We are a small workshop that builds inspection machines to order, one customer at a time. A sewer contractor wants a tethered wheeled rover that films large sewers all round, so that crews need not walk them first.

1. Volume: two a year. Wheels, bearings and lights must be ordinary trade parts.
2. Place: round sewers of 900 mm bore and more, wet and silted. The body must clear 100 mm of water or stones. Protection IP65. Crews gas-test and ventilate first, so no explosion protection is asked.
3. Size: at most 1,300 mm long with the cable's exit, 650 mm wide and 850 mm high, with lights and camera at any setting. Mass at most 60 kg.
4. Driving: 0.3 m/s, and turning about in a chamber 2 m across. It must stand still without power.
5. Payload: 10 kg on top.
6. Supply: 24 V, like our other machines. Two hours of work per outing.
7. Cable: our drum holds 300 m of 5 mm cable with two pairs of 0.25 mm² and an aramid braid. The rover must take 2 kN straight astern on this cable, and 2 kN on a separate recovery point. It must also take 500 N of cable tension round a junction or up a manhole.
8. Stop: our control desk has a stop button on one pair. A pressed button or a cut cable must stop the wheels until the operator resets.
9. Pictures: the customer's panoramic 4K camera is 126 mm square, weighs 450 g and has a 1/4-20 UNC socket. Its lens height must be set by hand over at least 80 mm, a range that includes 700 mm above the ground, and hold against a 50 N push. The driver also needs a view ahead.
10. Light: at least 5,000 lm, spread over all four sides, each light tilted by hand without tools.

---

**What the sewer and the cable ask**

In a 900 mm pipe the tyres bear on their rounded outer shoulders, 222 mm from the middle and 9 above their lowest line. They ride about 50 mm above the invert: 450 − √(450² − 222²) − 9. The full 850 mm of height would then touch the crown, so I stay well below it and keep the camera and the tallest light on the centre line.

My mass budget is 47 kg, but a sum by groups comes nearer 52. I work the loads at 52 plus the 10 kg payload. With about three fifths of that on the front wheels, each front tyre carries 62 × 9.81 × 0.6 / 2 = 182 N. The worst drive case is a turn on dry concrete, where the tyres slip at a friction near 1. The worst pull is 2 kN on the cable.

**Layout: what wins and why**

| Choice | Taken | Rejected | What decides |
|---|---|---|---|
| Drive power | battery on board | down the cable | a pair has 600 m × 0.0175 / 0.25 = 42 Ω, so 24 V delivers 3.4 W at best |
| Tyres | 400 mm | 300 mm | the gearbox is 124 high; on a 150 mm axle height its underside is at 88, below the 100 to be cleared |
| Steering | two driven front wheels, free rear wheels | four driven wheels | two more gear motors of 4.4 kg bring 52 kg to 61 |
| Front wheel support | own bearings in the wall | gearbox shaft | the wheel's overhang is 42 mm instead of 126 |
| Lights | own cells | wired | no lamp leads through the lid |

The hull is a narrow box, 236 wide, between the tyres. The two gear motors lie lengthwise side by side, and the battery stands behind them. The electronics shelf lies above the motors. The wheelbase is 570 and the hull's floor is 116 above the ground.

**Turning by slipping the front tyres**

With the front wheels driven in opposite directions, the nose swings about the rear axle. The drive acts on a 188 mm lever and the sideways drag on 570, so about 95% of each tyre's grip points along the wheel: 182 × 0.95 × 0.2 = 35 N m. A 150 W motor gives 0.48 N m at 3,000 rpm. Through 175:1 at 45% efficiency that is over 37 N m. I rate the drive at 36 N m, with 50 for short peaks. At 17 rpm the rover makes 0.36 m/s. The worm stage is the brake.

**Keeping wheel loads out of the gearbox, and water out of the hull**

An Oldham coupling joins each gearbox to a 20 mm stainless shaft and takes 1 mm of offset. The shaft runs in two 6004 bearings with centres 26 apart. A sideways slip adds 182 N at the ground, so the outer bearing carries 182 × (68 + 200) mm / 26 mm = 1.9 kN, against a static rating of about 5 kN. The shaft's weakest section is the inner end of the wheel keyway: 39 N m / 590 mm³ = 66 MPa in bending, plus 52 from the clamp screw's 12.5 kN, against about 205 MPa yield. Fatigue at the keyway's notch has still to be worked out.

Two lip seals run on a hardened sleeve, which spares the softer shaft. The rear axle is fixed and passes through a tube welded across the hull, so it needs no seal.

**A pull of 2 kN on a 4 mm lid**

The cable's braid is potted in a stainless cone, which drops into a fork on a solid post. The pull acts 59 mm above the deck, which makes 118 N m. A bar under the lid reaches 130 mm ahead and takes this moment as 0.9 kN. At the deck the post's 20 mm stem sees 118 N m / 785 mm³ = 150 MPa, against about 240 for 6061-T6. The nut's preload, 60 N m / (0.2 × 20 mm) = 15 kN, adds about 48, so a pull test must confirm stem and thread.

The recovery eye, rated 230 kg, sits on a channel welded between the side walls. A dead rover drags two locked tyres, 2 × 182 = 364 N, well inside 2 kN. Round a junction the cable turns on an acetal bell mouth, and a polyamide sleeve leads it astern past the rear tyres. Even a pull straight astern bends the cable by 18° there, which loads the mouth with 2 × 2,000 × sin 9° = 630 N.

**Lights and camera**

Four 1,500 lm floodlights swing in yokes between nylon washers and disc springs. A lamp's weight asks 1.07 kg × 9.81 × 0.07 m = 0.7 N m; I estimate the friction at 7.7, still to be tested. The camera stands on two telescoping tubes with a hand-closed collar. A sealed camera in the nose wall gives the driver's view.

**Pieces, at two rovers a year**

No tooling pays at this volume, so the mechanical pieces are cut, bent, turned or milled from stock. The drive board is etched FR4.

| Pieces | Material | Process | What it asks of the shape |
|---|---|---|---|
| Hull sheets, lid, flange, brackets, yokes | aluminium 5052-H32, 3 to 5 mm | laser, brake; hull TIG welded | tabs and slots set the hull plates |
| Floor bosses, wall pads, axle tube | aluminium 6061-T6 | turned or sawn, welded | spigots in the sheet; pads finished after welding to the flat wall |
| Bearing housings, lamp posts, arms | aluminium 6061-T6 | turned, drilled; arms milled flat | bearing and seal seats in one chucking |
| Drive shafts, rear axle, washers, cable end | stainless 316 | turned; shafts and axle ground | grinding stock on the seats |
| Seal sleeves | stainless 420 | turned, hardened, ground | plain track |
| Front hubs, couplings | steel C45, zinc plated | turned, broached | through keyways |
| Coupling discs | phosphor bronze | turned, milled | crossed tenons |
| Mast parts | aluminium 6061-T6, hard anodised | milled, sawn or turned | slit clamps |
| Bell mouth | acetal | turned | spanner flats |

Bought: wheels, gear motors, bearings, seals, floodlights, cameras, a 24 V 20 Ah lithium iron phosphate pack, computer, modem, switch, valves, connectors and lashing eyes. The payload's straps are yet to be chosen.

**Leads and the stop**

Power runs from the pack through a 30 A fuse and the main switch to the drive board. The cable's cores end in a plug on the deck, so the cable comes off without opening the hull. The stop pair holds a latch. Pressed, cut or shorted, it opens the motor relay until reset. Leads to the lid have loops, so it lifts 150 mm before any is unplugged.

**Building and opening it**

Pads and scrapers are welded to the flat walls first, then the box is welded. Motors go in on their brackets, and the bearing cartridges slide in from outside. Battery, shelf and boards follow. The lid, dressed on the bench, closes on a foam gasket squeezed from 4 mm to 2.5 by spacers at its 18 bolts. Wheels, lamps and mast come last.

**Check against the brief**

- Two a year, with trade wheels, bearings and lights: met.
- Pipe of 900 mm: met on size; with the mast up, the top is 811 mm above the invert.
- Ground clearance 100 mm: met, 116.
- IP65: to be tested; the closed hull gets an air test through its own valve.
- Length 1,300: met, 1,170 from the front lamp, fully down, to the end of the cable sleeve.
- Width 650: met, 500 over the rear axle and about 585 with both side lamps fully down.
- Height 850: met, 761 with the mast up.
- Mass 60 kg: 47 to 52 by estimate; to be weighed.
- Speed 0.3 m/s: 0.36 by calculation; to be tested with 300 m of cable out.
- Turning in 2 m: met on size, 1.64 m swept about the rear axle; grip and torque to be tested, as the turn asks 35 of the rated 36 N m.
- Standing without power: to be tested on a slope.
- Payload 10 kg: met on weight. Its weight is in the drive load. It must stand between the deck fittings, on a footing of up to 110 by 130 mm; the contractor must be asked whether his load fits. Loose, it could slide off when a wheel climbs rubble or the cable lifts the tail, and fall on someone in a manhole, so two crossed straps, to be supplied with the rover but not in the model yet, must tie it to four M6 lashing eyes in closed nuts in the lid. Were one eye to take all its 98 N sideways at the top of the ring, the stem would see 98 × 36 / 10 = 350 N, or 18 MPa. How the straps grip the contractor's own load is to be tried with the tail lifted.
- 24 V: met.
- Two hours: to be tested. The pack allows 10 A on average, while both motors at rated load draw 17. An outing's average, electronics included, must be worked out first; above 10 A the pack must grow. Lamp cells are to be timed too.
- Cable and eye, 2 kN: to be pull-tested, above all the potting, the post's thread, the lid and the tail bracket.
- 500 N round a junction or upward: to be tested. The tail bracket's tongue sees about 100 MPa at its rear bolt when the cable lifts the rear lamp. The lamp's yoke is worse off: its 20 by 4 mm web is twisted to 250 N × 37 mm / 93 mm³ = 99 MPa in shear, too near the 110 or so at yield, so it needs thicker sheet.
- Stop: to be tested on the full 300 m.
- Lens height: met, 650 to 740 mm; a 1/4-20 UNC screw holds the camera. The 50 N push is to be tested.
- Light: met, 6,000 lm, one lamp to each side; the force to tilt them is to be tested.
- View ahead: the nose camera gives it; its picture is to be tried over 300 m of cable.

Trade-offs I accept: there is no suspension, so a wheel can lift on rubble. Turns scrub the front tyres. The worm drive wastes over half the motor's power. In a 900 mm pipe the camera sits well above the middle. Five lid bolts lie under lamps and need a spanner from the side. The lamps are charged one by one.

design.py (build123d, millimetres) builds the pieces and their assembly, and ends with product, the parts list, where each made piece names the folder of its shop programs. Its other words: bodies: what moves as one, the first standing still; joins: how the copies of a body hold; joints: a tree, each at 0 in the pose drawn; stops: copies that meet at the end of a range; couples: gears, screws, belts and cables; rolls: how it runs on the floor; cables: drawn only; order: each copy with the way it comes from, and how far; show: about six seconds of the product at work; along: threaded on before the wire is fixed; carries: the load of its use; yearly: how many are made in a year; spec: the ratings, loads, sizes and flows of such a product; drives: what moves each axis; tools: tool points with their payload. Part 1 of 4:

FILE: design.py
"""Tethered four-wheel sewer inspection rover. x runs from nose to tail, the front axle lies at x = 0, -y is the rover's left."""

import math

from build123d import *


UP = (Align.CENTER, Align.CENTER, Align.MIN)
DOWN = (Align.CENTER, Align.CENTER, Align.MAX)
SIDES = (-1, 1)  # left, right

# ---- Running gear
TYRE_D, TYRE_W = 400, 100
BEAD_D, BEAD_GRIP, RIM_W = 202, 1, 62  # seat of a 4.00-8 tyre, and how much smaller its beads are
TREAD_PITCHES, TREAD_DEPTH, TREAD_GROOVE = 45, 4, 3.5
TUBE_AT, TUBE_R = 148, 41  # section of the inner tube
VALVE_Z, VALVE_D = 10.5, 8
WHEELBASE, TRACK = 570, 376
AXLE_Z = TYRE_D / 2
RIM_FLANGE_D, RIM_DISC_T, RIM_BOLT_PCD = 234, 4, 148
WHEEL_PCD, WHEEL_TURN = 70, 65  # bolt circle; the keyways stand this far up from +x
CENTRE_FLANGE_D, CENTRE_HUB_D, CENTRE_HUB_L, CENTRE_RIBS = 238, 54, 80, 12

# ---- Sheet
SHEET_T, PLATE_T, BEND_R = 3, 4, 4
EDGE_BREAK = 0.3  # chamfer round both faces of lid, hull flange and side walls; drawn square
CLEAR = {3: 3.4, 5: 5.5, 6: 6.6, 8: 9, 10: 11}  # clearance holes
PITCH = {3: 0.5, 4: 0.7, 5: 0.8, 6: 1, 8: 1.25}
REAM_STOCK, REAM_SHORT = 0.2, 0.5
SUNK_HEADS = {3: (6.72, 2), 8: (17.92, 5)}  # ISO 10642: diameter, key
CLINCH_HOLE, STANDOFF_HOLE = 8.7, 4.2  # for M6 clinch nuts, and M2.5 and M3 clinch standoffs
TAB_L, TAB_PLAY = 30, 0.2  # tabs that set the hull's plates to each other; welded over
BONDED_SEALS = {10: (12.6, 16, 1.5), 20: (23.3, 28, 1.5)}  # steel ring: bore, outside, thickness

# ---- Hull and lid
NOSE_X, TAIL_X, HULL_W, FLOOR_Z, DECK_Z = -82, 668, 236, 116, 415
RAMP_RISE, RAMP_ANGLE = 18, 30
LID_FRONT, LID_REAR, LID_W, LID_CORNER = -112, 698, 324, 4
GASKET_T, GASKET_GAP, LID_SPACER_D = 4, 2.5, 12  # closed-cell foam; a spacer on each bolt sets its squeeze
LID_Z = DECK_Z - PLATE_T
HULL_TOP = LID_Z - GASKET_GAP - PLATE_T
HULL_H, INNER_W, WALL_Y = HULL_TOP - FLOOR_Z, HULL_W - 2 * SHEET_T, HULL_W / 2
BOLT_FIRST, BOLT_PITCH, BOLT_Y, BOLT_EDGE, END_BOLT_Y = -78, 175, 148, 12, (-120, -40, 40, 120)
SIDE_BOLTS = [(BOLT_FIRST + k * BOLT_PITCH, s * BOLT_Y) for s in SIDES for k in range(5)]
NOSE_BOLTS = [(LID_FRONT + BOLT_EDGE, y) for y in END_BOLT_Y]
TAIL_BOLTS = [(LID_REAR - BOLT_EDGE, y) for y in END_BOLT_Y]
LID_BOLTS = SIDE_BOLTS + NOSE_BOLTS + TAIL_BOLTS
SCRAPER_L, SCRAPER_W, SCRAPER_R, SCRAPER_ANGLE = 96, 32, 212, 143  # tangent to the rear tyre, at this radius and angle
EYE_Z, BEAM_W, BEAM_H, BEAM_R = 330, 64, 26, 6  # recovery eye and its beam on the tail wall
CAMERA_Y, CAMERA_Z, CAMERA_D, CAMERA_L = 68, 326, 44, 54
SWITCH_AT, SOCKET_AT, TEST_VALVE_AT = (543, 0), (365, 0), (145, 75)
RELIEF_AT, DECK_SOCKETS = (230, 20), {"tether": (325, 62), "head": (-22, 60)}
LASHING_EYES = [(245, -100), (345, -100), (245, 100), (300, 100)]  # round the payload's place; two straps cross over it
PANEL_PLAY = 0.3  # round the thread of a sealed fitting
ENTRY_SEAL_T, ENTRY_SEAL_GAP = 1, 0.8  # rubber washer under each fitting, free and squeezed
FITTING_Z = DECK_Z + ENTRY_SEAL_GAP
BOSS_D, BOSS_H, BOSS_THREAD, BOSS_Y, BOSS_SPIGOT_D = 20, 20, 13, 92, 10
BOSS_TOP = FLOOR_Z + SHEET_T + BOSS_H

# ---- Front drive; y is measured outward from the middle
BEARING_BORE, BEARING_D, BEARING_W = 20, 42, 12  # 6004-2RS
BALL_D, BALL_PCD, RACE_PLAY = 6.35, 31, 0.1  # its row of balls
SEAL_BORE, SEAL_D, SEAL_W = 25, 35, 7
KEY_W, KEY_L, KEY_SHAFT, KEY_HUB = 6, 22, 3.5, 2.8  # DIN 6885 B
PAD_D, PAD_H, PAD_SKIRT_D, PAD_SKIRT_T, PAD_THREAD, WALL_HOLE = 100, 18, 112, 5, 12, 62
ORING_BORE, ORING_CORD, ORING_GROOVE_W, ORING_GROOVE_DEPTH = 56, 2.5, 3.4, 2
HOUSING_Y, HOUSING_L, HOUSING_D, HOUSING_FLANGE_T, HOUSING_PCD, HOUSING_LIP, HOUSING_MOUTH = 108, 62, 52, 10, 80, 3, 26
HOUSING_FLANGE_AT = WALL_Y + PAD_H - HOUSING_Y
BEARING_AT, FRONT_SPACER_L = 6, 14
BEARING_END = BEARING_AT + 2 * BEARING_W + FRONT_SPACER_L
BEARING_YS = [HOUSING_Y + BEARING_AT + k * (BEARING_W + FRONT_SPACER_L) for k in range(2)]
BORE_CLIP_D, BORE_CLIP_T, BORE_CLIP_SLOT = 44.5, 1.75, 1.85  # DIN 472
HUB_L, HUB_BOSS_D, HUB_FLANGE_D, HUB_FLANGE_T, HUB_PILOT_D, HUB_PILOT_L = 27, 40, 90, 9, 32, 15
HUB_Y = (TRACK - RIM_DISC_T) / 2 - HUB_L + HUB_PILOT_L
HUB_WASHER_D, HUB_WASHER_T, HUB_DRAW = 30, 6, 1  # the shaft ends short, so its screw clamps hub, sleeve, inner rings and spacer to the shoulder
TRACK_Y, TRACK_FLANGE_D, TRACK_FLANGE_T, TRACK_ROOT_R = HOUSING_Y + BEARING_END, 34, 3, 0.8  # the sleeve on which the seals run
TRACK_L = HUB_Y - TRACK_Y
TRACK_CORD, TRACK_GROOVE_D, TRACK_GROOVE_W = 1.5, 22.4, 2  # O-ring between that sleeve and the shaft
MOTOR_Y, OUTPUT_L = 62, 29
COUPLING_Y, COUPLING_L, COUPLING_D = 68, 30, 40  # Oldham coupling: it takes 1 of offset and 1.5 degrees
JAW_W, JAW_DEPTH, JAW_PLAY, DISC_WEB, DISC_FLOAT = 8, 5.5, 0.05, 4, 0.3
DISC_Y = COUPLING_Y + COUPLING_L + DISC_FLOAT
SHAFT_Y, SHAFT_END = DISC_Y + DISC_WEB + DISC_FLOAT, HUB_Y + HUB_L - HUB_DRAW
SHAFT_L, SHAFT_D, JOURNAL_D, SHAFT_THREAD, SHAFT_HEAD_L, SHOULDER_D = SHAFT_END - SHAFT_Y, 19.97, 20.01, 22, 9, 26
KEY_YS = (MOTOR_Y + OUTPUT_L - KEY_L / 2, SHAFT_END - KEY_L / 2)
GEARBOX_FRONT, GEARBOX_REAR, GEARBOX_H, GEARBOX_W, GEARBOX_PILOT = -52, 80, 124, 54, 30
GEARBOX_HOLES = [(x, y) for x in (-40, 66) for y in (-30, 30)]
SPUR_MODULE, WHEEL_TEETH, PINION_TEETH, WORM_RATIO = 1.5, 56, 16, 50
COUNTER_AT, WORM_Z = (43.5, 32), -28
CAN_D, CAN_L, CAP_L, ENCODER_L, ENCODER_D = 63, 136, 28, 18, 40
CAN_WALL = 5  # the magnets' return path
CAN_END = GEARBOX_REAR + CAN_L
BRACKET_T, BRACKET_R, BRACKET_TOP, BRACKET_FOOT_Y, BRACKET_BOLT_X, PILOT_PLAY = 5, 7, 246, 106, (-32, 64), 0.2

# ---- Rear axle
AXLE_TUBE_D, AXLE_TUBE_WALL, AXLE_TUBE_L = 35, 4, 252
BUSH_SPIGOT, BUSH_NOSE_D, BUSH_NOSE_L, AXLE_PLAY = 14, 26, 5, 0.1
BUSH_L = (TRACK - CENTRE_HUB_L - AXLE_TUBE_L) / 2
SPACER_D, SPACER_L = 26, CENTRE_HUB_L - 2 * BEARING_W
AXLE_D, AXLE_HALF, AXLE_THREAD, AXLE_PITCH, AXLE_THREAD_L = 19.95, (TRACK + CENTRE_HUB_L) / 2 - 1.5, 12, 1.75, 23.5
AXLE_WASHER_T, AXLE_WASHER_BORE = 5, 13

# ---- Battery and electronics
BATTERY_X, BATTERY_L, BATTERY_W, BATTERY_H, TERMINAL_AT = 350, 130, 195, 160, (-40, 70)
TRAY_L, TRAY_LIP, TRAY_PLAY, TRAY_BOLT = 172, 30, 1, (74, 60)
PILLAR_AF, PILLAR_L, PILLAR_STUD, PILLAR_THREAD = 13, 164, 10, 14
BAR_W, BAR_PILLAR, FOAM_T = 30, 73, 6
BATTERY_Z = BOSS_TOP + SHEET_T
SHELF_FRONT, SHELF_REAR, SHELF_W, SHELF_PILLAR_X = 54, 261, 206, (104, 230)
SHELF_Z = BOSS_TOP + PILLAR_L
STANDOFF_L = 12
BOARD_Z = SHELF_Z + STANDOFF_L
BOARD_X, BOARD_L, BOARD_W, BOARD_T, BOARD_CORNER, BOARD_HOLE = 205, 190, 110, 1.6, 3, 3.2
BOARD_HOLES = [(u, v) for u in (-89, -25, 25, 89) for v in (-49, 49)]
SOCKETS = {"battery": (0, -47), "left motor": (-62, -46), "right motor": (62, -46), "left encoder": (-89, 30), "right encoder": (89, 30),
           "computer": (-62, 49), "modem": (45, 50), "stop loop": (60, 49), "leak probe": (75, 49)}
COMPUTER_AT, COMPUTER_L, COMPUTER_W, COMPUTER_HOLE = (98, -45), 85, 56, 2.7  # Raspberry Pi format, for M2.5
COMPUTER_HOLES = [(u, v) for u in (-39, 19) for v in (-24.5, 24.5)]
MODEM_AT, MODEM_L, MODEM_W = (83, 45), 50, 56
MODEM_HOLES = [(u, v) for u in (-21, 21) for v in (-24, 24)]
PROBE_AT = (490, 60)
FUSE_HOLDER_L, DIODE_L, CHARGE_X, CLIP_OFFSET = 40, 30, (BATTERY_X - 10, BATTERY_X + 40), 5.5
CLIPS = [(330, -1, 356), (380, 1, 372), (220, 1, 372), (330, 1, 345)]  # x, side and z of the cable clips on the walls
BRACKET_BOLTS = [(x, s * BOSS_Y) for s in SIDES for x in BRACKET_BOLT_X]
SHELF_PILLARS = [(x, s * BOSS_Y) for s in SIDES for x in SHELF_PILLAR_X]
TRAY_BOLTS = [(BATTERY_X + k * TRAY_BOLT[0], s * TRAY_BOLT[1]) for s in SIDES for k in SIDES]
BAR_PILLARS = [(BATTERY_X + k * BAR_PILLAR, 0) for k in SIDES]
BOARD_STANDOFFS = [(BOARD_X - v, u) for u, v in BOARD_HOLES] + [(MODEM_AT[0] - u, MODEM_AT[1] - v) for u, v in MODEM_HOLES]
COMPUTER_STANDOFFS = [(COMPUTER_AT[0] - u, COMPUTER_AT[1] - v) for u, v in COMPUTER_HOLES]
STANDOFFS = BOARD_STANDOFFS + COMPUTER_STANDOFFS
BOSSES = BRACKET_BOLTS + SHELF_PILLARS + TRAY_BOLTS
PORT_L, PORT_DEPTH, PORT_H, USB_SHELL, RJ45_BODY, LATCH_W = 18, 12, 14, (12, 4.5), (11.7, 6.6), 6  # USB A and RJ45

# ---- Floodlights; the origin is the pivot, the light leaves along +x
LAMP_W, LAMP_H, LAMP_MID, LAMP_APEX, LAMP_BOW = 200, 204, 74, 20, 400
BUMPER_W, BUMPER_T, FACE_T = 10, 11, 5
LED_Z, LED_D, SCOOP_D, SCOOP_Z, DISH_D = 116, 38, 144, 132, 92
BODY_W, BODY_BACK, BOX_FROM, BOX_TO, LUG_R = 164, -25, 22, 82, 9
FINS, FIN_PITCH, FIN_T = 21, 7.5, 2.5
COVER_T, COVER_SCREWS = 2, [(s * (BODY_W / 2 - 9), BOX_TO - 14) for s in SIDES]
SEAM_W, COVER_BLEND, BUTTON_AT, BUTTON_L, BUTTON_W = 1, 1.8, (-28, 41), 20, 7
CELL_D, CELLS_L, CELLS_Z = 19, 132, (BOX_FROM + BOX_TO) / 2 + 2
NYLON_T, DISCS, DISC_T = 1.6, 3, 0.7  # friction washer; disc springs nested under each pivot bolt
DISC_GAP = DISCS * DISC_T + 0.1  # flattened by 0.2, each presses with 590 N
YOKE_W, YOKE_T, YOKE_R, YOKE_REACH, YOKE_SCREW_Y = 20, 4, 5, 39, 8
YOKE_HALF = BODY_W / 2 + NYLON_T + YOKE_T
ARM_D, ARM_FLAT, ARM_BOLT_EDGE, ARM_THREAD, ARM_END_THREAD = 32, 13, 14, 20, 12
SIDE_ARM_L, REAR_ARM_L = 42, 78
POST_D, POST_FOOT_D, POST_FOOT_H = 30, 60, 6
POST_SCREW_R, POST_GRIP, POST_POCKET = 22.5, 14, 14
DOWEL_D, DOWEL_L, DOWEL_SET, DOWEL_R, REAR_BOLT_PITCH = 5, 12, 6, 10.5, 42  # what sets each arm's heading
# pivot, heading and upward tilt
LAMPS = {"front": ((-100, 0, 450), 180, -2), "left": ((103, -140, 451), -90, 10), "right": ((448, 108, 472), 85, 18), "rear": ((680, 0, 513), 0, 3)}
POST_REACH = {name: YOKE_REACH + length - ARM_BOLT_EDGE for name, length in (("left", SIDE_ARM_L), ("right", SIDE_ARM_L), ("rear", REAR_ARM_L))}
POSTS = {name: (x - POST_REACH[name] * math.cos(math.radians(heading)), y - POST_REACH[name] * math.sin(math.radians(heading)), z - ARM_FLAT - DECK_Z)
         for name, ((x, y, z), heading, _) in LAMPS.items() if name in POST_REACH}  # x, y and height above the deck
POST_SCREWS = [(POSTS[name][0] + s * POST_SCREW_R * math.sin(math.radians(LAMPS[name][1])), POSTS[name][1] - s * POST_SCREW_R * math.cos(math.radians(LAMPS[name][1])))
               for name in ("left", "right") for s in SIDES]
REAR_ARM_BOLTS = [(POSTS["rear"][0] + k * REAR_BOLT_PITCH, 0) for k in range(2)]
TAIL_BRACKET_X, TAIL_BRACKET_W, TAIL_TOWER_W, TAIL_TIP_W, TAIL_WING = 655, 280, 90, 32, (18, 26)

# ---- Tether
SLEEVE_D, SLEEVE_WALL, SLEEVE_Z, SLEEVE_FROM, SLEEVE_TO, SLEEVE_HEADING, SLEEVE_X = 8, 1, 474, 17, 440, -18, 505
FAIRLEAD_X = TAIL_BRACKET_X - BRACKET_T / 2
SLEEVE_Y = (SLEEVE_X - FAIRLEAD_X) * math.tan(math.radians(SLEEVE_HEADING))
ANCHOR_AT, ANCHOR_D, ANCHOR_AF, ANCHOR_FOOT_H, ANCHOR_H, TETHER_D = (SLEEVE_X, SLEEVE_Y), 26, 30, 7, 74, 5
ANCHOR_THREAD, ANCHOR_PITCH, ANCHOR_STEM, ANCHOR_THREAD_L = 20, 1.5, 51, 25
ANCHOR_Z = DECK_Z + BONDED_SEALS[ANCHOR_THREAD][2]
SLEEVE_RISE, SLEEVE_SEAT = SLEEVE_Z - ANCHOR_Z, SLEEVE_D + 0.1
FORK_L, FORK_W, FORK_DEPTH, FORK_PLAY = 18, 24, 26, 0.2  # the anchor's head
END_FROM, END_TO, END_D, END_NECK_D, END_COLLAR = -22, 31, 16, 12, 4  # the tether's end fitting
CONE_D, CONE_TIP_D, CONE_L, CONE_RUNOUT, END_THROAT = 11, 7.5, 34, 1, 5.2
FAIRLEAD_THREAD, FAIRLEAD_PITCH, FAIRLEAD_D, FAIRLEAD_AF = 22, 1, 28, 26  # unscrewed, it lets the plug and the end fitting through
FAIRLEAD_THROAT, FAIRLEAD_R, FAIRLEAD_NOSE, FAIRLEAD_FLARE, FAIRLEAD_RELIEF = 11, 7, 4, 20, (20.6, 1.5)
HEEL_W, HEEL_T, HEEL_FRONT, HEEL_REAR, HEEL_HOLE = 30, 25, -130, 20, 20.5

# ---- Mast and head
MAST_X, MAST_D, MAST_WALL, MAST_L, MAST_SLIT_L, MAST_SLITS = -48, 36, 2, 158, 50, 4
MAST_Z = DECK_Z + YOKE_T
SLIDE_D, SLIDE_WALL, SLIDE_Z, SLIDE_L, SLIDE_TRAVEL = 31.75, 1.6, 450, 196, (-20, 70)  # 1 1/4 inch tube
CLAMP_D, CLAMP_PLAY, EAR_W, EAR_L, EAR_SCREW, EAR_ROOT, SLIT_W = 46, 0.1, 20, 40, 31, 6.5, 3
FOOT_FRONT, FOOT_W, FOOT_T, FOOT_H, FOOT_SCREW_Z, FOOT_CORNER = -28, 84, 6, 52, 40, 8
FOOT_BOLTS = [(x, y) for x in (-18, 18) for y in (-32, 32)]
COLLAR_H, COLLAR_STEP, GUIDE_Z, GUIDE_FLAT, GUIDE_SLOT = 32, 29, 8, 22.5, 4.3
COLLAR_Z = MAST_Z + MAST_L - COLLAR_STEP
NOSE_YOKE_EAR = 30
LEVER_REACH, LEVER_OFFSET, LEVER_W, LEVER_T, LEVER_SPLINE = 46, 35, 17, 5, 9
ADAPTOR_D, ADAPTOR_T, ADAPTOR_SPIGOT_D, ADAPTOR_SPIGOT_L, ADAPTOR_POCKET, THUMB_DROP = 40, 10, 28.2, 20, 11, 10
HEAD_W, HEAD_FULL, HEAD_BASE, HEAD_BAND, HEAD_DOME, HEAD_BUTTON_D, LENS_D, LENS_PITCH = 126, 4, 7, 14, 13, 58, 10, 62
HEAD_Z = SLIDE_Z + SLIDE_L + ADAPTOR_T
TRIPOD_D, TRIPOD_PITCH = 6.35, 1.27  # 1/4-20 UNC
LEAD_D, HEAD_PLUG_AT, PLUG_L = 4, (14, 34), 18  # the leads on deck and the head's plug
M12_FACE, M12_DEPTH, M12_TAIL, M12_PLUG_L, M12_PLUG_THREAD = 4, 9, 15, 55, 8.5  # IEC 61076-2-101
M12_PLUG_TOP = M12_PLUG_L - M12_PLUG_THREAD


# ================================================================ sections
def outline(points, plane=Plane.XY):
    """A polygon on a plane; a third number rounds that corner."""
    with BuildSketch(plane) as shape:
        Polygon(*[p[:2] for p in points], align=None)
        for x, y, radius in (p for p in points if len(p) == 3):
            fillet(shape.vertices().sort_by_distance((x, y, 0))[0], radius)
    return shape.sketch


def bent(points, t, radius, plane):
    """Section of a bent sheet: points follow one skin, and the metal lies to the left of them."""
    ways = [(Vector(b) - Vector(a)).normalized() for a, b in zip(points, points[1:])]
    near, far = [], []
    for k, p in enumerate(points):
        a, b = ways[max(k - 1, 0)], ways[min(k, len(ways) - 1)]
        q = Vector(p) + Vector(-a.Y - b.Y, a.X + b.X) * (t / (1 + a.dot(b)))
        turn = a.cross(b).Z
        radii = [(), ()] if abs(turn) < 1e-9 else [(radius + t,), (radius,)][::1 if turn > 0 else -1]
        near.append((*p, *radii[0]))
        far.append((q.X, q.Y, *radii[1]))
    return outline(near + far[::-1], plane)


def turned(*points):
    """Half section (radius, z) of a round piece."""
    return outline(points, Plane.XZ)


def ring(bore, outside, length, z=0):
    with BuildPart() as piece:
        revolve(turned((bore / 2, z), (outside / 2, z), (outside / 2, z + length), (bore / 2, z + length)), Axis.Z)
    return piece.part


def hexagon(across, height, z=0):
    corner, bevel = 0.58 * across, min(0.06 * across, height / 4)
    with BuildPart() as piece:
        revolve(turned((0, z), (corner - bevel, z), (corner, z + bevel), (corner, z + height - bevel), (corner - bevel, z + height), (0, z + height)), Axis.Z)
        with BuildSketch(Plane.XY.offset(z)):
            RegularPolygon(across / 2, 6, major_radius=False)
        extrude(amount=height, mode=Mode.INTERSECT)
    return piece.part


def along_x(x=0, y=0, z=0):
    """A plane whose normal is +x."""
    return Plane((x, y, z), x_dir=(0, 1, 0), z_dir=(1, 0, 0))


# ================================================================ hull, TIG welded
RAMP_END = NOSE_X + RAMP_RISE / math.tan(math.radians(RAMP_ANGLE))
HULL_PROFILE = [(NOSE_X, HULL_H), (NOSE_X, RAMP_RISE), (RAMP_END, 0), (TAIL_X, 0), (TAIL_X, HULL_H)]

FLOOR_TABS, TOP_TABS = (0, WHEELBASE), (0, WHEELBASE / 2, WHEELBASE)


def make_belly():
    """Nose wall, ramp, floor and tail wall in one strip."""
    with BuildPart() as belly:
        extrude(bent(HULL_PROFILE, SHEET_T, BEND_R, Plane.XZ), amount=INNER_W / 2, both=True)
        with Locations(*[(x, 0) for x in FLOOR_TABS]):
            Box(TAB_L, HULL_W, SHEET_T, align=UP)
        with Locations(*[(*at, SHEET_T) for at in BOSSES]):
            Hole((BOSS_SPIGOT_D + TAB_PLAY) / 2, SHEET_T)
        with Locations(along_x(NOSE_X + SHEET_T, CAMERA_Y, CAMERA_Z - FLOOR_Z)):
            Hole((16 + PANEL_PLAY) / 2, 2 * SHEET_T)
        with Locations(along_x(TAIL_X, 0, EYE_Z - FLOOR_Z)):
            Hole((10 + PANEL_PLAY) / 2, 2 * SHEET_T)
    return belly.part


def make_side_wall():
    with BuildPart() as wall:
        extrude(outline([HULL_PROFILE[0], *[(*p, BEND_R + SHEET_T) for p in HULL_PROFILE[1:-1]], HULL_PROFILE[-1]]), amount=SHEET_T, dir=(0, 0, 1))
        with Locations(*[(x, HULL_H) for x in TOP_TABS]):
            Box(TAB_L, 2 * SHEET_T, SHEET_T, align=UP)
        with Locations(*[(x, 0) for x in FLOOR_TABS]):
            Box(TAB_L + TAB_PLAY, 2 * SHEET_T, SHEET_T, align=UP, mode=Mode.SUBTRACT)
        with Locations((0, AXLE_Z - FLOOR_Z)):
            Hole(WALL_HOLE / 2)
        with Locations((WHEELBASE, AXLE_Z - FLOOR_Z)):
            Hole((AXLE_TUBE_D + PANEL_PLAY) / 2)
            with PolarLocations(SCRAPER_R + PLATE_T / 2, 1, SCRAPER_ANGLE):
                Box(PLATE_T + TAB_PLAY, TAB_L + TAB_PLAY, SHEET_T, align=UP, mode=Mode.SUBTRACT)
    return wall.part


def lid_outline(hole, opening):
    with BuildSketch() as shape:
        with Locations(((LID_FRONT + LID_REAR) / 2, 0)):
            RectangleRounded(LID_REAR - LID_FRONT, LID_W, LID_CORNER)
        if opening:
            with Locations(((NOSE_X + TAIL_X) / 2, 0)):
                RectangleRounded(TAIL_X - NOSE_X - 2 * SHEET_T, INNER_W, 2, mode=Mode.SUBTRACT)
        with Locations(*LID_BOLTS):
            Circle(hole / 2, mode=Mode.SUBTRACT)
    return shape.sketch


def make_hull_flange():
    with BuildPart() as flange:
        extrude(lid_outline(CLINCH_HOLE, True), amount=PLATE_T)
        with Locations(*[(x, 0) for x in TOP_TABS]):
            Box(TAB_L + TAB_PLAY, HULL_W + TAB_PLAY, PLATE_T, align=UP, mode=Mode.SUBTRACT)
    return flange.part


def make_lid_gasket():
    with BuildPart() as gasket:
        extrude(lid_outline(LID_SPACER_D - 0.5, True), amount=GASKET_T)  # grips the spacers when the lid is off
    return gasket.part


FOOT_PLACES = [(MAST_X + x, y) for x, y in FOOT_BOLTS]
BLIND_NUTS = FOOT_PLACES + POST_SCREWS + LASHING_EYES


def make_lid():
    with BuildPart() as lid:
        extrude(lid_outline(CLEAR[6], False), amount=PLATE_T)
        for places, thread in (([SWITCH_AT], 22), ([ANCHOR_AT], ANCHOR_THREAD), ([SOCKET_AT, RELIEF_AT, *DECK_SOCKETS.values()], 16), ([TEST_VALVE_AT], 12)):
            with Locations(*places):
                Hole((thread + PANEL_PLAY) / 2)
        with Locations(*BLIND_NUTS):
            Hole(CLINCH_HOLE / 2)
    return lid.part


def make_scraper():
    """Strips mud from the rear tyre's inner shoulder."""
    with BuildPart() as scraper:
        half = SCRAPER_L / 2
        extrude(outline([(-half, 0), (half, 0), (half - 8, SCRAPER_W, 6), (8 - half, SCRAPER_W, 6)]), amount=PLATE_T)
        Box(TAB_L, 2 * SHEET_T, PLATE_T, align=UP)
    return scraper.part


def make_eye_beam():
    """A channel that takes the recovery load to both side walls."""
    half = BEAM_W / 2
    with BuildPart() as beam:
        extrude(bent([(-half, BEAM_H), (-half, 0), (half, 0), (half, BEAM_H)], PLATE_T, BEAM_R, Plane.YZ), amount=INNER_W / 2, both=True)
        Hole(CLEAR[10] / 2)
    return beam.part


def make_axle_tube():
    return ring(AXLE_TUBE_D - 2 * AXLE_TUBE_WALL, AXLE_TUBE_D, AXLE_TUBE_L, -AXLE_TUBE_L / 2)


BOSS_SPIGOT = [(BOSS_SPIGOT_D / 2 - 0.5, -SHEET_T), (BOSS_SPIGOT_D / 2, 0.5 - SHEET_T), (BOSS_SPIGOT_D / 2, 0), (BOSS_D / 2, 0)]
BOSS_SKIN = [(BOSS_D / 2, BOSS_H - 0.5), (BOSS_D / 2 - 0.5, BOSS_H)]


def make_floor_boss():
    """Its spigot stands in a hole of the floor, and is welded round from below."""
    with BuildPart() as boss:
        revolve(turned((0, -SHEET_T), *BOSS_SPIGOT, *BOSS_SKIN, (0, BOSS_H)), Axis.Z)
        with Locations((0, 0, BOSS_H)):
            tap(6, BOSS_THREAD)
    return boss.part


def tap(d, depth):
    """A blind tapped hole down from the current place: the thread, and the core drill two pitches deeper."""
    Cylinder(d / 2, depth, align=DOWN, mode=Mode.SUBTRACT)
    Cylinder(core(d) / 2, depth + 2 * PITCH[d], align=DOWN, mode=Mode.SUBTRACT)


def ream(d, depth):
    """A blind reamed hole down from the current place, and its drill a little deeper."""
    r = (d - REAM_STOCK) / 2
    Cylinder(d / 2, depth, align=DOWN, mode=Mode.SUBTRACT)
    Cylinder(r, depth + REAM_SHORT, align=DOWN, mode=Mode.SUBTRACT)
    with Locations((0, 0, -depth - REAM_SHORT)):
        Cone(0, r, 0.6 * r, align=DOWN, mode=Mode.SUBTRACT)


def core(d):
    return round(d - PITCH[d] + 0.001, 1)


PAD_SKIN = [(PAD_SKIRT_D / 2, 0), (PAD_SKIRT_D / 2, PAD_SKIRT_T), (PAD_D / 2, PAD_SKIRT_T), (PAD_D / 2, PAD_H - 0.5), (PAD_D / 2 - 0.5, PAD_H)]
PAD_SPIGOT_D, PAD_LEAD = WALL_HOLE - PANEL_PLAY, 1
PAD_SPIGOT = [(PAD_SPIGOT_D / 2 - 0.5, -SHEET_T), (PAD_SPIGOT_D / 2, 0.5 - SHEET_T), (PAD_SPIGOT_D / 2, 0)]


def make_wall_pad():
    """Seat of a bearing housing; its spigot centres it in the wall, and its thin skirt takes the weld."""
    with BuildPart() as pad:
        revolve(turned((HOUSING_D / 2, -SHEET_T), *PAD_SPIGOT, *PAD_SKIN, (HOUSING_D / 2 + PAD_LEAD, PAD_H), (HOUSING_D / 2, PAD_H - PAD_LEAD)), Axis.Z)
        add(ring(ORING_BORE, ORING_BORE + 2 * ORING_GROOVE_W, ORING_GROOVE_DEPTH, PAD_H - ORING_GROOVE_DEPTH), mode=Mode.SUBTRACT)
        with Locations((0, 0, PAD_H)), PolarLocations(HOUSING_PCD / 2, 4, 45):
            tap(8, PAD_THREAD)
    return pad.part


# ================================================================ front drive
SPIGOT_D = HOUSING_D - 0.05
HOUSING_FLANGE_END = HOUSING_FLANGE_AT + HOUSING_FLANGE_T
HOUSING_INNER_SKIN = [(SPIGOT_D / 2 - 1, 0), (SPIGOT_D / 2, 1), (SPIGOT_D / 2, HOUSING_FLANGE_AT), (PAD_D / 2 - 0.5, HOUSING_FLANGE_AT), (PAD_D / 2, HOUSING_FLANGE_AT + 0.5)]
HOUSING_OUTER_SKIN = [(PAD_D / 2, HOUSING_FLANGE_END - 0.5), (PAD_D / 2 - 0.5, HOUSING_FLANGE_END), (HOUSING_D / 2, HOUSING_FLANGE_END), (HOUSING_D / 2, HOUSING_L - 2), (HOUSING_D / 2 - 2, HOUSING_L)]
HOUSING_BORE = [(BEARING_D / 2 + 0.5, 0), (BEARING_D / 2, 1), (BEARING_D / 2, BEARING_END), (SEAL_D / 2 + 0.4, BEARING_END), (SEAL_D / 2, BEARING_END + 1.2),
                (SEAL_D / 2, HOUSING_L - HOUSING_LIP), (HOUSING_MOUTH / 2, HOUSING_L - HOUSING_LIP), (HOUSING_MOUTH / 2, HOUSING_L)]


def make_bearing_housing():
    """Two 42 H7 bearing seats, and a 35 H8 seat for two seals behind a lip that keeps rags off them."""
    with BuildPart() as housing:
        revolve(turned(*HOUSING_INNER_SKIN, *HOUSING_OUTER_SKIN, *HOUSING_BORE[::-1]), Axis.Z)
        with Locations((0, 0, BEARING_AT)):
            Cylinder(BORE_CLIP_D / 2, BORE_CLIP_SLOT, align=DOWN, mode=Mode.SUBTRACT)
        with PolarLocations(HOUSING_PCD / 2, 4, 45):
            Hole(CLEAR[8] / 2)
    return housing.part


SHAFT_JOURNALS = [(y - SHAFT_Y, y + BEARING_W - SHAFT_Y) for y in BEARING_YS]
SHAFT_NOSE = (1, 2)  # lead-in for bearings and O-ring
SHAFT_HEAD = [(COUPLING_D / 2 - 0.5, 0), (COUPLING_D / 2, 0.5), (COUPLING_D / 2, SHAFT_HEAD_L), (SHOULDER_D / 2, SHAFT_HEAD_L), (SHOULDER_D / 2, SHAFT_JOURNALS[0][0])]


def shaft_skin():
    (a, b), (c, d) = SHAFT_JOURNALS
    r, j, (dr, dz) = SHAFT_D / 2, JOURNAL_D / 2, SHAFT_NOSE
    return [(j, a), (j, b), (r, b), (r, c), (j, c), (j, d), (r, d), (r, SHAFT_L - dz), (r - dr, SHAFT_L)]


def keyseat(end):
    """Outline of a keyway on the +x side of a 20 mm shaft, open at the shaft's end."""
    with BuildSketch(along_x(BEARING_BORE / 2 - KEY_SHAFT, 0, end)) as seat:
        SlotCenterToCenter(2 * KEY_L, KEY_W, rotation=90)
    return seat.sketch


def make_drive_shaft():
    """Its slotted head is the driven half of the coupling."""
    with BuildPart() as shaft:
        revolve(turned((0, 0), *SHAFT_HEAD, *shaft_skin(), (0, SHAFT_L)), Axis.Z)
        Box(2 * COUPLING_D, JAW_W, JAW_DEPTH, align=UP, mode=Mode.SUBTRACT)
        extrude(keyseat(SHAFT_L), amount=KEY_W, mode=Mode.SUBTRACT)
        with Locations((0, 0, SHAFT_L)):
            tap(8, SHAFT_THREAD)
    return shaft.part


def make_front_spacer():
    return spacer(FRONT_SPACER_L)


TRACK_SKIN = [(SEAL_BORE / 2 - 0.5, 0), (SEAL_BORE / 2, 1.5), (SEAL_BORE / 2, TRACK_L - TRACK_FLANGE_T, TRACK_ROOT_R), (TRACK_FLANGE_D / 2, TRACK_L - TRACK_FLANGE_T),
              (TRACK_FLANGE_D / 2, TRACK_L)]
TRACK_BORE = [(TRACK_GROOVE_D / 2 + 0.3, TRACK_L), (TRACK_GROOVE_D / 2, TRACK_L - 0.3), (TRACK_GROOVE_D / 2, TRACK_L - TRACK_GROOVE_W), (BEARING_BORE / 2, TRACK_L - TRACK_GROOVE_W),
              (BEARING_BORE / 2, 0.3), (BEARING_BORE / 2 + 0.3, 0)]


def make_seal_sleeve():
    """The hard, ground track of both seals; its flange throws grit off the housing's mouth."""
    with BuildPart() as sleeve:
        revolve(turned(*TRACK_SKIN, *TRACK_BORE), Axis.Z)
    return sleeve.part


def keyed_bore(length):
    with BuildPart() as bore:
        r = BEARING_BORE / 2
        revolve(turned((0, 0), (r + 0.5, 0), (r, 0.5), (r, length - 0.5), (r + 0.5, length), (0, length)), Axis.Z)
        Box(r + KEY_HUB, KEY_W, length, align=(Align.MIN, Align.CENTER, Align.MIN))
    return bore.part


COUPLING_SKIN = [(COUPLING_D / 2 - 1, 0), (COUPLING_D / 2, 1), (COUPLING_D / 2, COUPLING_L - 1), (COUPLING_D / 2 - 1, COUPLING_L)]
SET_SCREW_Z = KEY_YS[0] - COUPLING_Y
TENON_W, TENON_H = JAW_W - JAW_PLAY, JAW_DEPTH - DISC_FLOAT


def make_coupling():
    """The driving half, keyed to the gearbox's shaft."""
    with BuildPart() as coupling:
        revolve(turned((0, 0), *COUPLING_SKIN, (0, COUPLING_L)), Axis.Z)
        add(keyed_bore(COUPLING_L), mode=Mode.SUBTRACT)
        with Locations((0, 0, COUPLING_L)):
            Box(JAW_W, 2 * COUPLING_D, JAW_DEPTH, align=DOWN, mode=Mode.SUBTRACT)
        with Locations(along_x(0, 0, SET_SCREW_Z)):
            Cylinder(3, COUPLING_D, align=UP, mode=Mode.SUBTRACT)  # M6
    return coupling.part


def make_coupling_disc():
    """Its two tenons lie crosswise and slide, greased, in the slots of coupling and shaft."""
    with BuildPart() as disc:
        Box(TENON_W, 2 * COUPLING_D, TENON_H, align=DOWN)
        Cylinder(COUPLING_D / 2, DISC_WEB, align=UP)
        with Locations((0, 0, DISC_WEB)):
            Box(2 * COUPLING_D, TENON_W, TENON_H, align=UP)
        Cylinder(COUPLING_D / 2, COUPLING_D, mode=Mode.INTERSECT)
    return disc.part


HUB_SEAT = HUB_L - HUB_PILOT_L
HUB_INNER_SKIN = [(HUB_BOSS_D / 2 - 0.5, 0), (HUB_BOSS_D / 2, 0.5), (HUB_BOSS_D / 2, HUB_SEAT - HUB_FLANGE_T), (HUB_FLANGE_D / 2 - 0.5, HUB_SEAT - HUB_FLANGE_T), (HUB_FLANGE_D / 2, HUB_SEAT - HUB_FLANGE_T + 0.5)]
HUB_OUTER_SKIN = [(HUB_FLANGE_D / 2, HUB_SEAT - 0.5), (HUB_FLANGE_D / 2 - 0.5, HUB_SEAT), (HUB_PILOT_D / 2 - 0.1, HUB_SEAT), (HUB_PILOT_D / 2 - 0.1, HUB_L - 1), (HUB_PILOT_D / 2 - 1.1, HUB_L)]


def make_front_hub():
    with BuildPart() as hub:
        revolve(turned((0, 0), *HUB_INNER_SKIN, *HUB_OUTER_SKIN, (0, HUB_L)), Axis.Z)
        add(keyed_bore(HUB_L), mode=Mode.SUBTRACT)
        with PolarLocations(WHEEL_PCD / 2, 4, 45):
            Hole(4)  # M8
    return hub.part


def make_hub_washer():
    with BuildPart() as washer:
        Cylinder(HUB_WASHER_D / 2, HUB_WASHER_T, align=UP)
        with Locations((0, 0, HUB_WASHER_T)):
            CounterSinkHole(CLEAR[8] / 2, SUNK_HEADS[8][0] / 2, counter_sink_angle=90)
    return washer.part


def motor_bracket(side):
    """An angle that takes the gearbox's pilot and its torque; its foot points to the hull's side."""
    with BuildPart() as bracket:
        section = bent([(BRACKET_FOOT_Y, 0), (MOTOR_Y, 0), (MOTOR_Y, BRACKET_TOP - BOSS_TOP)][::-1], BRACKET_T, BRACKET_R, along_x(GEARBOX_FRONT))
        extrude(section, amount=GEARBOX_REAR - GEARBOX_FRONT, dir=(1, 0, 0))
        fillet(bracket.edges().filter_by(Axis.Y).group_by(Axis.Z)[-1] + bracket.edges().filter_by(Axis.Z).group_by(Axis.Y)[-1], 8)
        with Locations(Plane.XZ.offset(-MOTOR_Y)), Locations((0, AXLE_Z - BOSS_TOP)):
            Hole((GEARBOX_PILOT + PILOT_PLAY) / 2, BRACKET_T)
            with Locations(*GEARBOX_HOLES):
                Hole(CLEAR[6] / 2, BRACKET_T)
        with Locations(*[(x, BOSS_Y, BRACKET_T) for x in BRACKET_BOLT_X]):
            Hole(CLEAR[6] / 2, BRACKET_T)
        if side < 0:
            mirror(about=Plane.XZ, mode=Mode.REPLACE)
    return bracket.part


def make_left_motor_bracket():
    return motor_bracket(-1)


def make_right_motor_bracket():
    return motor_bracket(1)


# ================================================================ rear axle
AXLE_RELIEF = (9.3, 3)  # diameter and width


def make_rear_axle():
    r, m, end, (relief, wide) = AXLE_D / 2, AXLE_THREAD / 2, AXLE_HALF + AXLE_THREAD_L, AXLE_RELIEF
    half = [(r, AXLE_HALF - 1), (r - 1, AXLE_HALF), (relief / 2, AXLE_HALF), (relief / 2, AXLE_HALF + wide), (m, AXLE_HALF + wide), (m, end - 1.2), (m - 1.2, end), (0, end)]
    with BuildPart() as axle:
        revolve(turned(*[(x, -z) for x, z in half[::-1]], *half), Axis.Z)
    return axle.part


BUSH_SPIGOT_D = AXLE_TUBE_D - 2 * AXLE_TUBE_WALL - 0.3
BUSH_INNER_SKIN = [(BUSH_SPIGOT_D / 2 - 1, -BUSH_SPIGOT), (BUSH_SPIGOT_D / 2, 1 - BUSH_SPIGOT), (BUSH_SPIGOT_D / 2, 0), (AXLE_TUBE_D / 2, 0)]
BUSH_OUTER_SKIN = [(AXLE_TUBE_D / 2, BUSH_L - BUSH_NOSE_L - 4), (BUSH_NOSE_D / 2, BUSH_L - BUSH_NOSE_L), (BUSH_NOSE_D / 2, BUSH_L)]
AXLE_BORE = BEARING_BORE + AXLE_PLAY


def axle_bore(start, end):
    return [(AXLE_BORE / 2 + 0.5, end), (AXLE_BORE / 2, end - 0.5), (AXLE_BORE / 2, start + 0.5), (AXLE_BORE / 2 + 0.5, start)]


def make_axle_bush():
    """Centres the axle in the cross tube and spaces the wheel from the hull."""
    with BuildPart() as bush:
        revolve(turned(*BUSH_INNER_SKIN, *BUSH_OUTER_SKIN, *axle_bore(-BUSH_SPIGOT, BUSH_L)), Axis.Z)
    return bush.part


def spacer(length):
    """Lies between the inner rings of two bearings."""
    with BuildPart() as piece:
        revolve(turned((SPACER_D / 2, 0), (SPACER_D / 2, length), *axle_bore(0, length)), Axis.Z)
    return piece.part


def make_bearing_spacer():
    return spacer(SPACER_L)


def make_axle_washer():
    """Thick enough to bridge the bearing's bore, small enough to touch only its inner ring."""
    return ring(AXLE_WASHER_BORE, SPACER_D, AXLE_WASHER_T)


# ================================================================ battery and electronics
def make_battery_tray():
    half = BATTERY_W / 2 + TRAY_PLAY + BEND_R + SHEET_T - 2
    with BuildPart() as tray:
        extrude(bent([(-half, TRAY_LIP), (-half, 0), (half, 0), (half, TRAY_LIP)], SHEET_T, BEND_R, Plane.YZ), amount=TRAY_L / 2, both=True)
        fillet(tray.edges().filter_by(Axis.Y).group_by(Axis.Z)[-1], 6)
        with Locations(*[(x - BATTERY_X, y) for x, y in TRAY_BOLTS]):
            Hole(CLEAR[6] / 2)
        with Locations(*[(x - BATTERY_X, y) for x, y in BAR_PILLARS]):
            Hole(CLINCH_HOLE / 2)
    return tray.part


def make_battery_bar():
    with BuildPart() as bar:
        with BuildSketch():
            SlotCenterToCenter(2 * BAR_PILLAR, BAR_W)
        extrude(amount=SHEET_T)
        with Locations((-BAR_PILLAR, 0), (BAR_PILLAR, 0)):
            Hole(CLEAR[6] / 2)
    return bar.part


def make_battery_pad():
    with BuildPart() as pad:
        with BuildSketch():
            RectangleRounded(BATTERY_L - 14, BAR_W, 3)
        extrude(amount=FOAM_T)
    return pad.part


STUD_RELIEF = (4.6, 2)  # diameter and width


def make_pillar():
    relief, wide = STUD_RELIEF
    with BuildPart() as pillar:
        with BuildSketch():
            RegularPolygon(PILLAR_AF / 2, 6, major_radius=False)
        extrude(amount=PILLAR_L)
        revolve(turned((0, -PILLAR_STUD), (2.3, -PILLAR_STUD), (3, 0.7 - PILLAR_STUD), (3, -wide), (relief / 2, -wide), (relief / 2, 0), (0, 0)), Axis.Z)  # M6
        with Locations((0, 0, PILLAR_L)):
            tap(6, PILLAR_THREAD)
    return pillar.part


def make_electronics_plate():
    with BuildPart() as plate:
        with BuildSketch(), Locations(((SHELF_FRONT + SHELF_REAR) / 2, 0)):
            RectangleRounded(SHELF_REAR - SHELF_FRONT, SHELF_W, 6)
        extrude(amount=SHEET_T)
        with Locations(*SHELF_PILLARS):
            Hole(CLEAR[6] / 2)
        with Locations(*STANDOFFS):
            Hole(STANDOFF_HOLE / 2)
    return plate.part


def make_drive_board():
    """Stop latch and relay, two H-bridges, 5 V and 12 V converters, controller and tilt sensor."""
    with BuildPart() as board:
        with BuildSketch():
            RectangleRounded(BOARD_L, BOARD_W, BOARD_CORNER)
        extrude(amount=BOARD_T)
        with Locations(*BOARD_HOLES):
            Hole(BOARD_HOLE / 2)
    return board.part


# ================================================================ lamp mounts
def make_lamp_yoke():
    top = YOKE_REACH + YOKE_W / 2
    with BuildPart() as yoke:
        extrude(bent([(-YOKE_HALF, top), (-YOKE_HALF, 0), (YOKE_HALF, 0), (YOKE_HALF, top)], YOKE_T, YOKE_R, Plane.YZ), amount=YOKE_W / 2, both=True)
        fillet(yoke.edges().filter_by(Axis.Y).group_by(Axis.Z)[-1], 9)
        with Locations(Plane.XZ), Locations((0, YOKE_REACH)):
            Cylinder(CLEAR[6] / 2, LAMP_W, mode=Mode.SUBTRACT)
        with Locations((0, -YOKE_SCREW_Y), (0, YOKE_SCREW_Y)):
            Hole(CLEAR[5] / 2)
    return yoke.part


def make_nose_yoke():
    """Lies under the mast foot; its ears reach forward to the front lamp's pivot."""
    x, z = LAMPS["front"][0][0] - MAST_X, LAMPS["front"][0][2] - DECK_Z
    front, top, r, waist = -NOSE_YOKE_EAR, z + YOKE_W / 2, YOKE_W / 2, FOOT_W / 2
    with BuildPart() as yoke:
        extrude(bent([(-YOKE_HALF, top), (-YOKE_HALF, 0), (YOKE_HALF, 0), (YOKE_HALF, top)], YOKE_T, YOKE_R, Plane.YZ), amount=LAMP_W / 2, both=True)
        ear = [(front, 0), (EAR_L, 0), (EAR_L, YOKE_T), (0, YOKE_T), (0, top - 24, 12), (front, top, 20), (x - r, top, 9), (x - r, z - r, 9), (front, z - r, 6)]
        extrude(outline(ear, Plane.XZ), amount=LAMP_W, both=True, mode=Mode.INTERSECT)
        for s in SIDES:
            extrude(outline([(0, s * LAMP_W), (0, s * waist, 8), (EAR_L, s * waist, FOOT_CORNER), (EAR_L, 0), (LAMP_W, 0), (LAMP_W, s * LAMP_W)]), amount=top, both=True, mode=Mode.SUBTRACT)
        with Locations(Plane.XZ), Locations((x, z)):
            Cylinder(CLEAR[6] / 2, LAMP_W, mode=Mode.SUBTRACT)
        with Locations(*FOOT_BOLTS):
            Hole(CLEAR[6] / 2)
    return yoke.part


def make_tail_bracket():
    """Stands on the four tail bolts, and carries the tether's fairlead and the rear lamp's arm."""
    high, tip, foot, t = POSTS["rear"][2], POSTS["rear"][0] - ARM_BOLT_EDGE - TAIL_BRACKET_X, LID_REAR - TAIL_BRACKET_X, BRACKET_T
    wide, tower, (low, root) = TAIL_BRACKET_W / 2, TAIL_TOWER_W / 2, TAIL_WING
    with BuildPart() as bracket:
        extrude(bent([(tip, high - t), (-t, high - t), (-t, 0), (foot, 0)], t, BRACKET_R, Plane.XZ), amount=wide, both=True)
        fillet(bracket.edges().filter_by(Axis.Z).group_by(Axis.X)[-1], 6)
        for s in SIDES:
            extrude(outline([(s * wide, 0), (s * wide, low, 4), (s * tower, root, 6), (s * tower, 2 * high), (s * LID_W, 2 * high), (s * LID_W, 0)], Plane.YZ), amount=LID_W, both=True, mode=Mode.SUBTRACT)
            taper = [(-24, s * tower), (tip, s * TAIL_TIP_W / 2, 8), (tip, 0), (tip - 10, 0), (tip - 10, s * wide), (-24, s * wide)]
            extrude(outline(taper), amount=LID_W, both=True, mode=Mode.SUBTRACT)
        with Locations(along_x(0, 0, SLEEVE_Z - DECK_Z)):
            Hole(FAIRLEAD_THREAD / 2, t)  # M22 x 1
        with Locations(*[(x - TAIL_BRACKET_X, y) for x, y in TAIL_BOLTS]):
            Hole(CLEAR[6] / 2)
        with Locations(*[(x - TAIL_BRACKET_X, y) for x, y in REAR_ARM_BOLTS]):
            Hole(CLEAR[8] / 2)
    return bracket.part


def arm_skin(length):
    return [(ARM_D / 2, 0), (ARM_D / 2, length - 1.5), (ARM_D / 2 - 1.5, length)]


SIDE_ARM_TAPS, SIDE_ARM_DOWELS = [SIDE_ARM_L - ARM_BOLT_EDGE], [SIDE_ARM_L - ARM_BOLT_EDGE - DOWEL_R]
REAR_ARM_TAPS = [REAR_ARM_L - ARM_BOLT_EDGE - k * REAR_BOLT_PITCH for k in range(2)]


def lamp_arm(length, taps, dowels=()):
    with BuildPart() as arm:
        revolve(turned((0, 0), *arm_skin(length), (0, length)), Axis.Z)
        split(bisect_by=along_x(-ARM_FLAT))
        with Locations(*[Plane((-ARM_FLAT, 0, z), z_dir=(-1, 0, 0)) for z in taps]):
            tap(8, ARM_THREAD)
        for z in dowels:
            with Locations(Plane((-ARM_FLAT, 0, z), z_dir=(-1, 0, 0))):
                ream(DOWEL_D, DOWEL_SET)
        with Locations(*[Plane((0, s * YOKE_SCREW_Y, 0), z_dir=(0, 0, -1)) for s in SIDES]):
            tap(5, ARM_END_THREAD)
    return arm.part


def make_side_lamp_arm():
    return lamp_arm(SIDE_ARM_L, SIDE_ARM_TAPS, SIDE_ARM_DOWELS)


def make_rear_lamp_arm():
    return lamp_arm(REAR_ARM_L, REAR_ARM_TAPS)

def post_skin(name):
    high = POSTS[name][2]
    return [(POST_FOOT_D / 2, 0), (POST_FOOT_D / 2, POST_FOOT_H - 0.5), (POST_FOOT_D / 2 - 0.5, POST_FOOT_H), (POST_D / 2 + 2, POST_FOOT_H), (POST_D / 2, POST_FOOT_H + 2),
            (POST_D / 2, high - 0.5), (POST_D / 2 - 0.5, high)]


def lamp_post(name):
    """Screwed to blind nuts in the lid, so that no bolt passes into the hull; x points to the lamp."""
    with BuildPart() as post:
        revolve(turned((0, 0), *post_skin(name), (0, POSTS[name][2])), Axis.Z)
        with Locations(Plane.XY.reverse()):
            CounterBoreHole(CLEAR[8] / 2, POST_POCKET / 2, POSTS[name][2] - POST_GRIP)
        with Locations((DOWEL_R, 0, POSTS[name][2])):
            ream(DOWEL_D, DOWEL_L - DOWEL_SET + 1)
        with Locations(*[(0, s * POST_SCREW_R) for s in SIDES]):
            Hole(CLEAR[6] / 2)
    return post.part


def make_short_lamp_post():
    return lamp_post("left")


def make_tall_lamp_post():
    return lamp_post("right")


# ================================================================ tether anchor; x points aft along the sleeve
ANCHOR_STEM_SKIN = [(ANCHOR_THREAD / 2 - 1.2, -ANCHOR_STEM), (ANCHOR_THREAD / 2, 1.2 - ANCHOR_STEM), (ANCHOR_THREAD / 2, 0)]
ANCHOR_SKIN = [(ANCHOR_D / 2 + 1, ANCHOR_FOOT_H), (ANCHOR_D / 2, ANCHOR_FOOT_H + 1), (ANCHOR_D / 2, ANCHOR_H - 1), (ANCHOR_D / 2 - 1, ANCHOR_H)]
FORK_SLOT, FORK_FLOOR = END_NECK_D + FORK_PLAY, SLEEVE_RISE - END_NECK_D / 2
KEEPER_Z = FORK_FLOOR + FORK_SLOT + 2.5


def make_tether_anchor():
    """A solid post; the tether's end fitting drops into its fork, under a bolt."""
    with BuildPart() as anchor:
        with BuildSketch():
            RegularPolygon(ANCHOR_AF / 2, 6, major_radius=False)
        extrude(amount=ANCHOR_FOOT_H)
        revolve(turned((0, -ANCHOR_STEM), *ANCHOR_STEM_SKIN, *ANCHOR_SKIN, (0, ANCHOR_H)), Axis.Z)
        with BuildSketch(Plane.XY.offset(ANCHOR_H)):
            Circle(ANCHOR_D)
            Rectangle(FORK_L, FORK_W, mode=Mode.SUBTRACT)
        extrude(amount=-FORK_DEPTH, mode=Mode.SUBTRACT)
        with Locations((0, 0, FORK_FLOOR)):
            Box(ANCHOR_D, FORK_SLOT, FORK_DEPTH, align=UP, mode=Mode.SUBTRACT)
        with Locations(Plane.XZ), Locations((0, KEEPER_Z)):
            Cylinder(CLEAR[5] / 2, ANCHOR_D, align=UP, mode=Mode.SUBTRACT)
            Cylinder(2.5, ANCHOR_D, align=DOWN, mode=Mode.SUBTRACT)  # M5
    return anchor.part


END_NECK = (FORK_L + FORK_PLAY) / 2
END_SKIN = [(END_D / 2 - 0.5, END_FROM), (END_D / 2, END_FROM + 0.5), (END_D / 2, -END_NECK), (END_NECK_D / 2, -END_NECK), (END_NECK_D / 2, END_NECK), (END_D / 2, END_NECK),
            (END_D / 2, END_NECK + END_COLLAR), (END_NECK_D / 2, END_NECK + END_COLLAR + 2), (END_NECK_D / 2, END_TO - 0.5), (END_NECK_D / 2 - 0.5, END_TO)]
CONE_FLOOR = END_FROM + CONE_L + CONE_RUNOUT
CONE = [(CONE_D / 2, END_FROM), (CONE_TIP_D / 2, END_FROM + CONE_L), (CONE_TIP_D / 2, CONE_FLOOR)]


def make_tether_end():
    """A rope socket. The aramid braid is spread in its cone and potted, so the pull wedges it tight; the cores run straight on to their plug."""
    with BuildPart() as end:
        revolve(turned(*END_SKIN, (SLEEVE_SEAT / 2, END_TO), (SLEEVE_SEAT / 2, SLEEVE_FROM), (END_THROAT / 2, SLEEVE_FROM), (END_THROAT / 2, CONE_FLOOR), *CONE[::-1]), Axis.Z)
    return end.part


FAIRLEAD_SEAT = BRACKET_T / 2
FAIRLEAD_NECK = FAIRLEAD_SEAT - FAIRLEAD_RELIEF[1]
FAIRLEAD_SKIN = [(FAIRLEAD_THREAD / 2 - 0.7, -FAIRLEAD_NOSE), (FAIRLEAD_THREAD / 2, 0.7 - FAIRLEAD_NOSE), (FAIRLEAD_THREAD / 2, FAIRLEAD_NECK), (FAIRLEAD_RELIEF[0] / 2, FAIRLEAD_NECK),
                 (FAIRLEAD_RELIEF[0] / 2, FAIRLEAD_SEAT), (FAIRLEAD_D / 2, FAIRLEAD_SEAT), (FAIRLEAD_D / 2, FAIRLEAD_R)]
FAIRLEAD_MOUTH = FAIRLEAD_THROAT / 2 + FAIRLEAD_NOSE * math.tan(math.radians(FAIRLEAD_FLARE))


def make_fairlead():
    """A bell mouth in the tail bracket, on which the tether's sleeve turns; z points astern."""
    r = FAIRLEAD_THROAT / 2
    with BuildPart() as fairlead:
        with BuildSketch(Plane.XZ):
            with BuildLine():
                Polyline((r, 0), (FAIRLEAD_MOUTH, -FAIRLEAD_NOSE), *FAIRLEAD_SKIN, (r + FAIRLEAD_R, FAIRLEAD_R))
                CenterArc((r + FAIRLEAD_R, 0), FAIRLEAD_R, 90, 90)
            make_face()
        revolve(axis=Axis.Z)
        Box(FAIRLEAD_D, FAIRLEAD_AF, FAIRLEAD_D, mode=Mode.INTERSECT)  # spanner flats
    return fairlead.part


def make_anchor_heel():
    """Clamped under the anchor; it bears on the lid further forward and so takes the pull's moment."""
    with BuildPart() as heel:
        with Locations((HEEL_FRONT, 0)):
            Box(HEEL_REAR - HEEL_FRONT, HEEL_W, HEEL_T, align=(Align.MIN, Align.CENTER, Align.CENTER))
        Hole(HEEL_HOLE / 2)
    return heel.part


# ================================================================ mast
def clamp_outline(guide=False):
    """A ring with two ears at +x; the collar has a flat for the guide screw at +y."""
    with BuildSketch() as shape:
        Circle(CLAMP_D / 2)
        Rectangle(EAR_L, EAR_W, align=(Align.MIN, Align.CENTER))
        fillet(shape.vertices().group_by(Axis.X)[-1], 2)
        fillet([v for v in shape.vertices() if abs(abs(v.Y) - EAR_W / 2) < 1e-6 and v.X < CLAMP_D / 2], EAR_ROOT)
        if guide:
            with Locations((0, GUIDE_FLAT)):
                Rectangle(CLAMP_D, CLAMP_D, align=(Align.CENTER, Align.MIN), mode=Mode.SUBTRACT)
    return shape.sketch


def clamp_screw_hole(z):
    """Clear through the near ear, M6 in the far one."""
    with BuildPart() as hole:
        with Locations(Plane.XZ), Locations((EAR_SCREW, z)):
            Cylinder(CLEAR[6] / 2, EAR_W, align=UP)
            Cylinder(3, EAR_W, align=DOWN)
    return hole.part


def foot_outline():
    with BuildSketch() as shape:
        with Locations(((FOOT_FRONT + EAR_L) / 2, 0)):
            RectangleRounded(EAR_L - FOOT_FRONT, FOOT_W, FOOT_CORNER)
    return shape.sketch


MAST_BORE, LIP_BORE = MAST_D + CLAMP_PLAY, 32.4  # the collar's lip rests on the tube and clears the slide


def make_mast_foot():
    with BuildPart() as foot:
        extrude(foot_outline(), amount=FOOT_T)
        extrude(clamp_outline(), amount=FOOT_H)
        revolve(turned((0, 0), (MAST_BORE / 2, 0), (MAST_BORE / 2, FOOT_H - 0.5), (MAST_BORE / 2 + 0.5, FOOT_H), (0, FOOT_H)), Axis.Z, mode=Mode.SUBTRACT)
        with Locations(*FOOT_BOLTS):
            Hole(CLEAR[6] / 2)
        add(clamp_screw_hole(FOOT_SCREW_Z), mode=Mode.SUBTRACT)
        Box(CLAMP_D, SLIT_W, FOOT_H, align=(Align.MIN, Align.CENTER, Align.MIN), mode=Mode.SUBTRACT)  # also drains the mast
    return foot.part


def make_mast_collar():
    """Squeezes the mast tube's slit end onto the slide."""
    with BuildPart() as collar:
        extrude(clamp_outline(guide=True), amount=COLLAR_H)
        revolve(turned((0, 0), (MAST_BORE / 2 + 0.5, 0), (MAST_BORE / 2, 0.5), (MAST_BORE / 2, COLLAR_STEP), (LIP_BORE / 2, COLLAR_STEP), (LIP_BORE / 2, COLLAR_H), (0, COLLAR_H)), Axis.Z, mode=Mode.SUBTRACT)
        add(clamp_screw_hole(COLLAR_H / 2), mode=Mode.SUBTRACT)
        with Locations(Plane.XZ), Locations((0, GUIDE_Z)):
            Cylinder(2, CLAMP_D, align=DOWN, mode=Mode.SUBTRACT)  # M4
        Box(CLAMP_D, SLIT_W, COLLAR_H, align=(Align.MIN, Align.CENTER, Align.MIN), mode=Mode.SUBTRACT)
    return collar.part
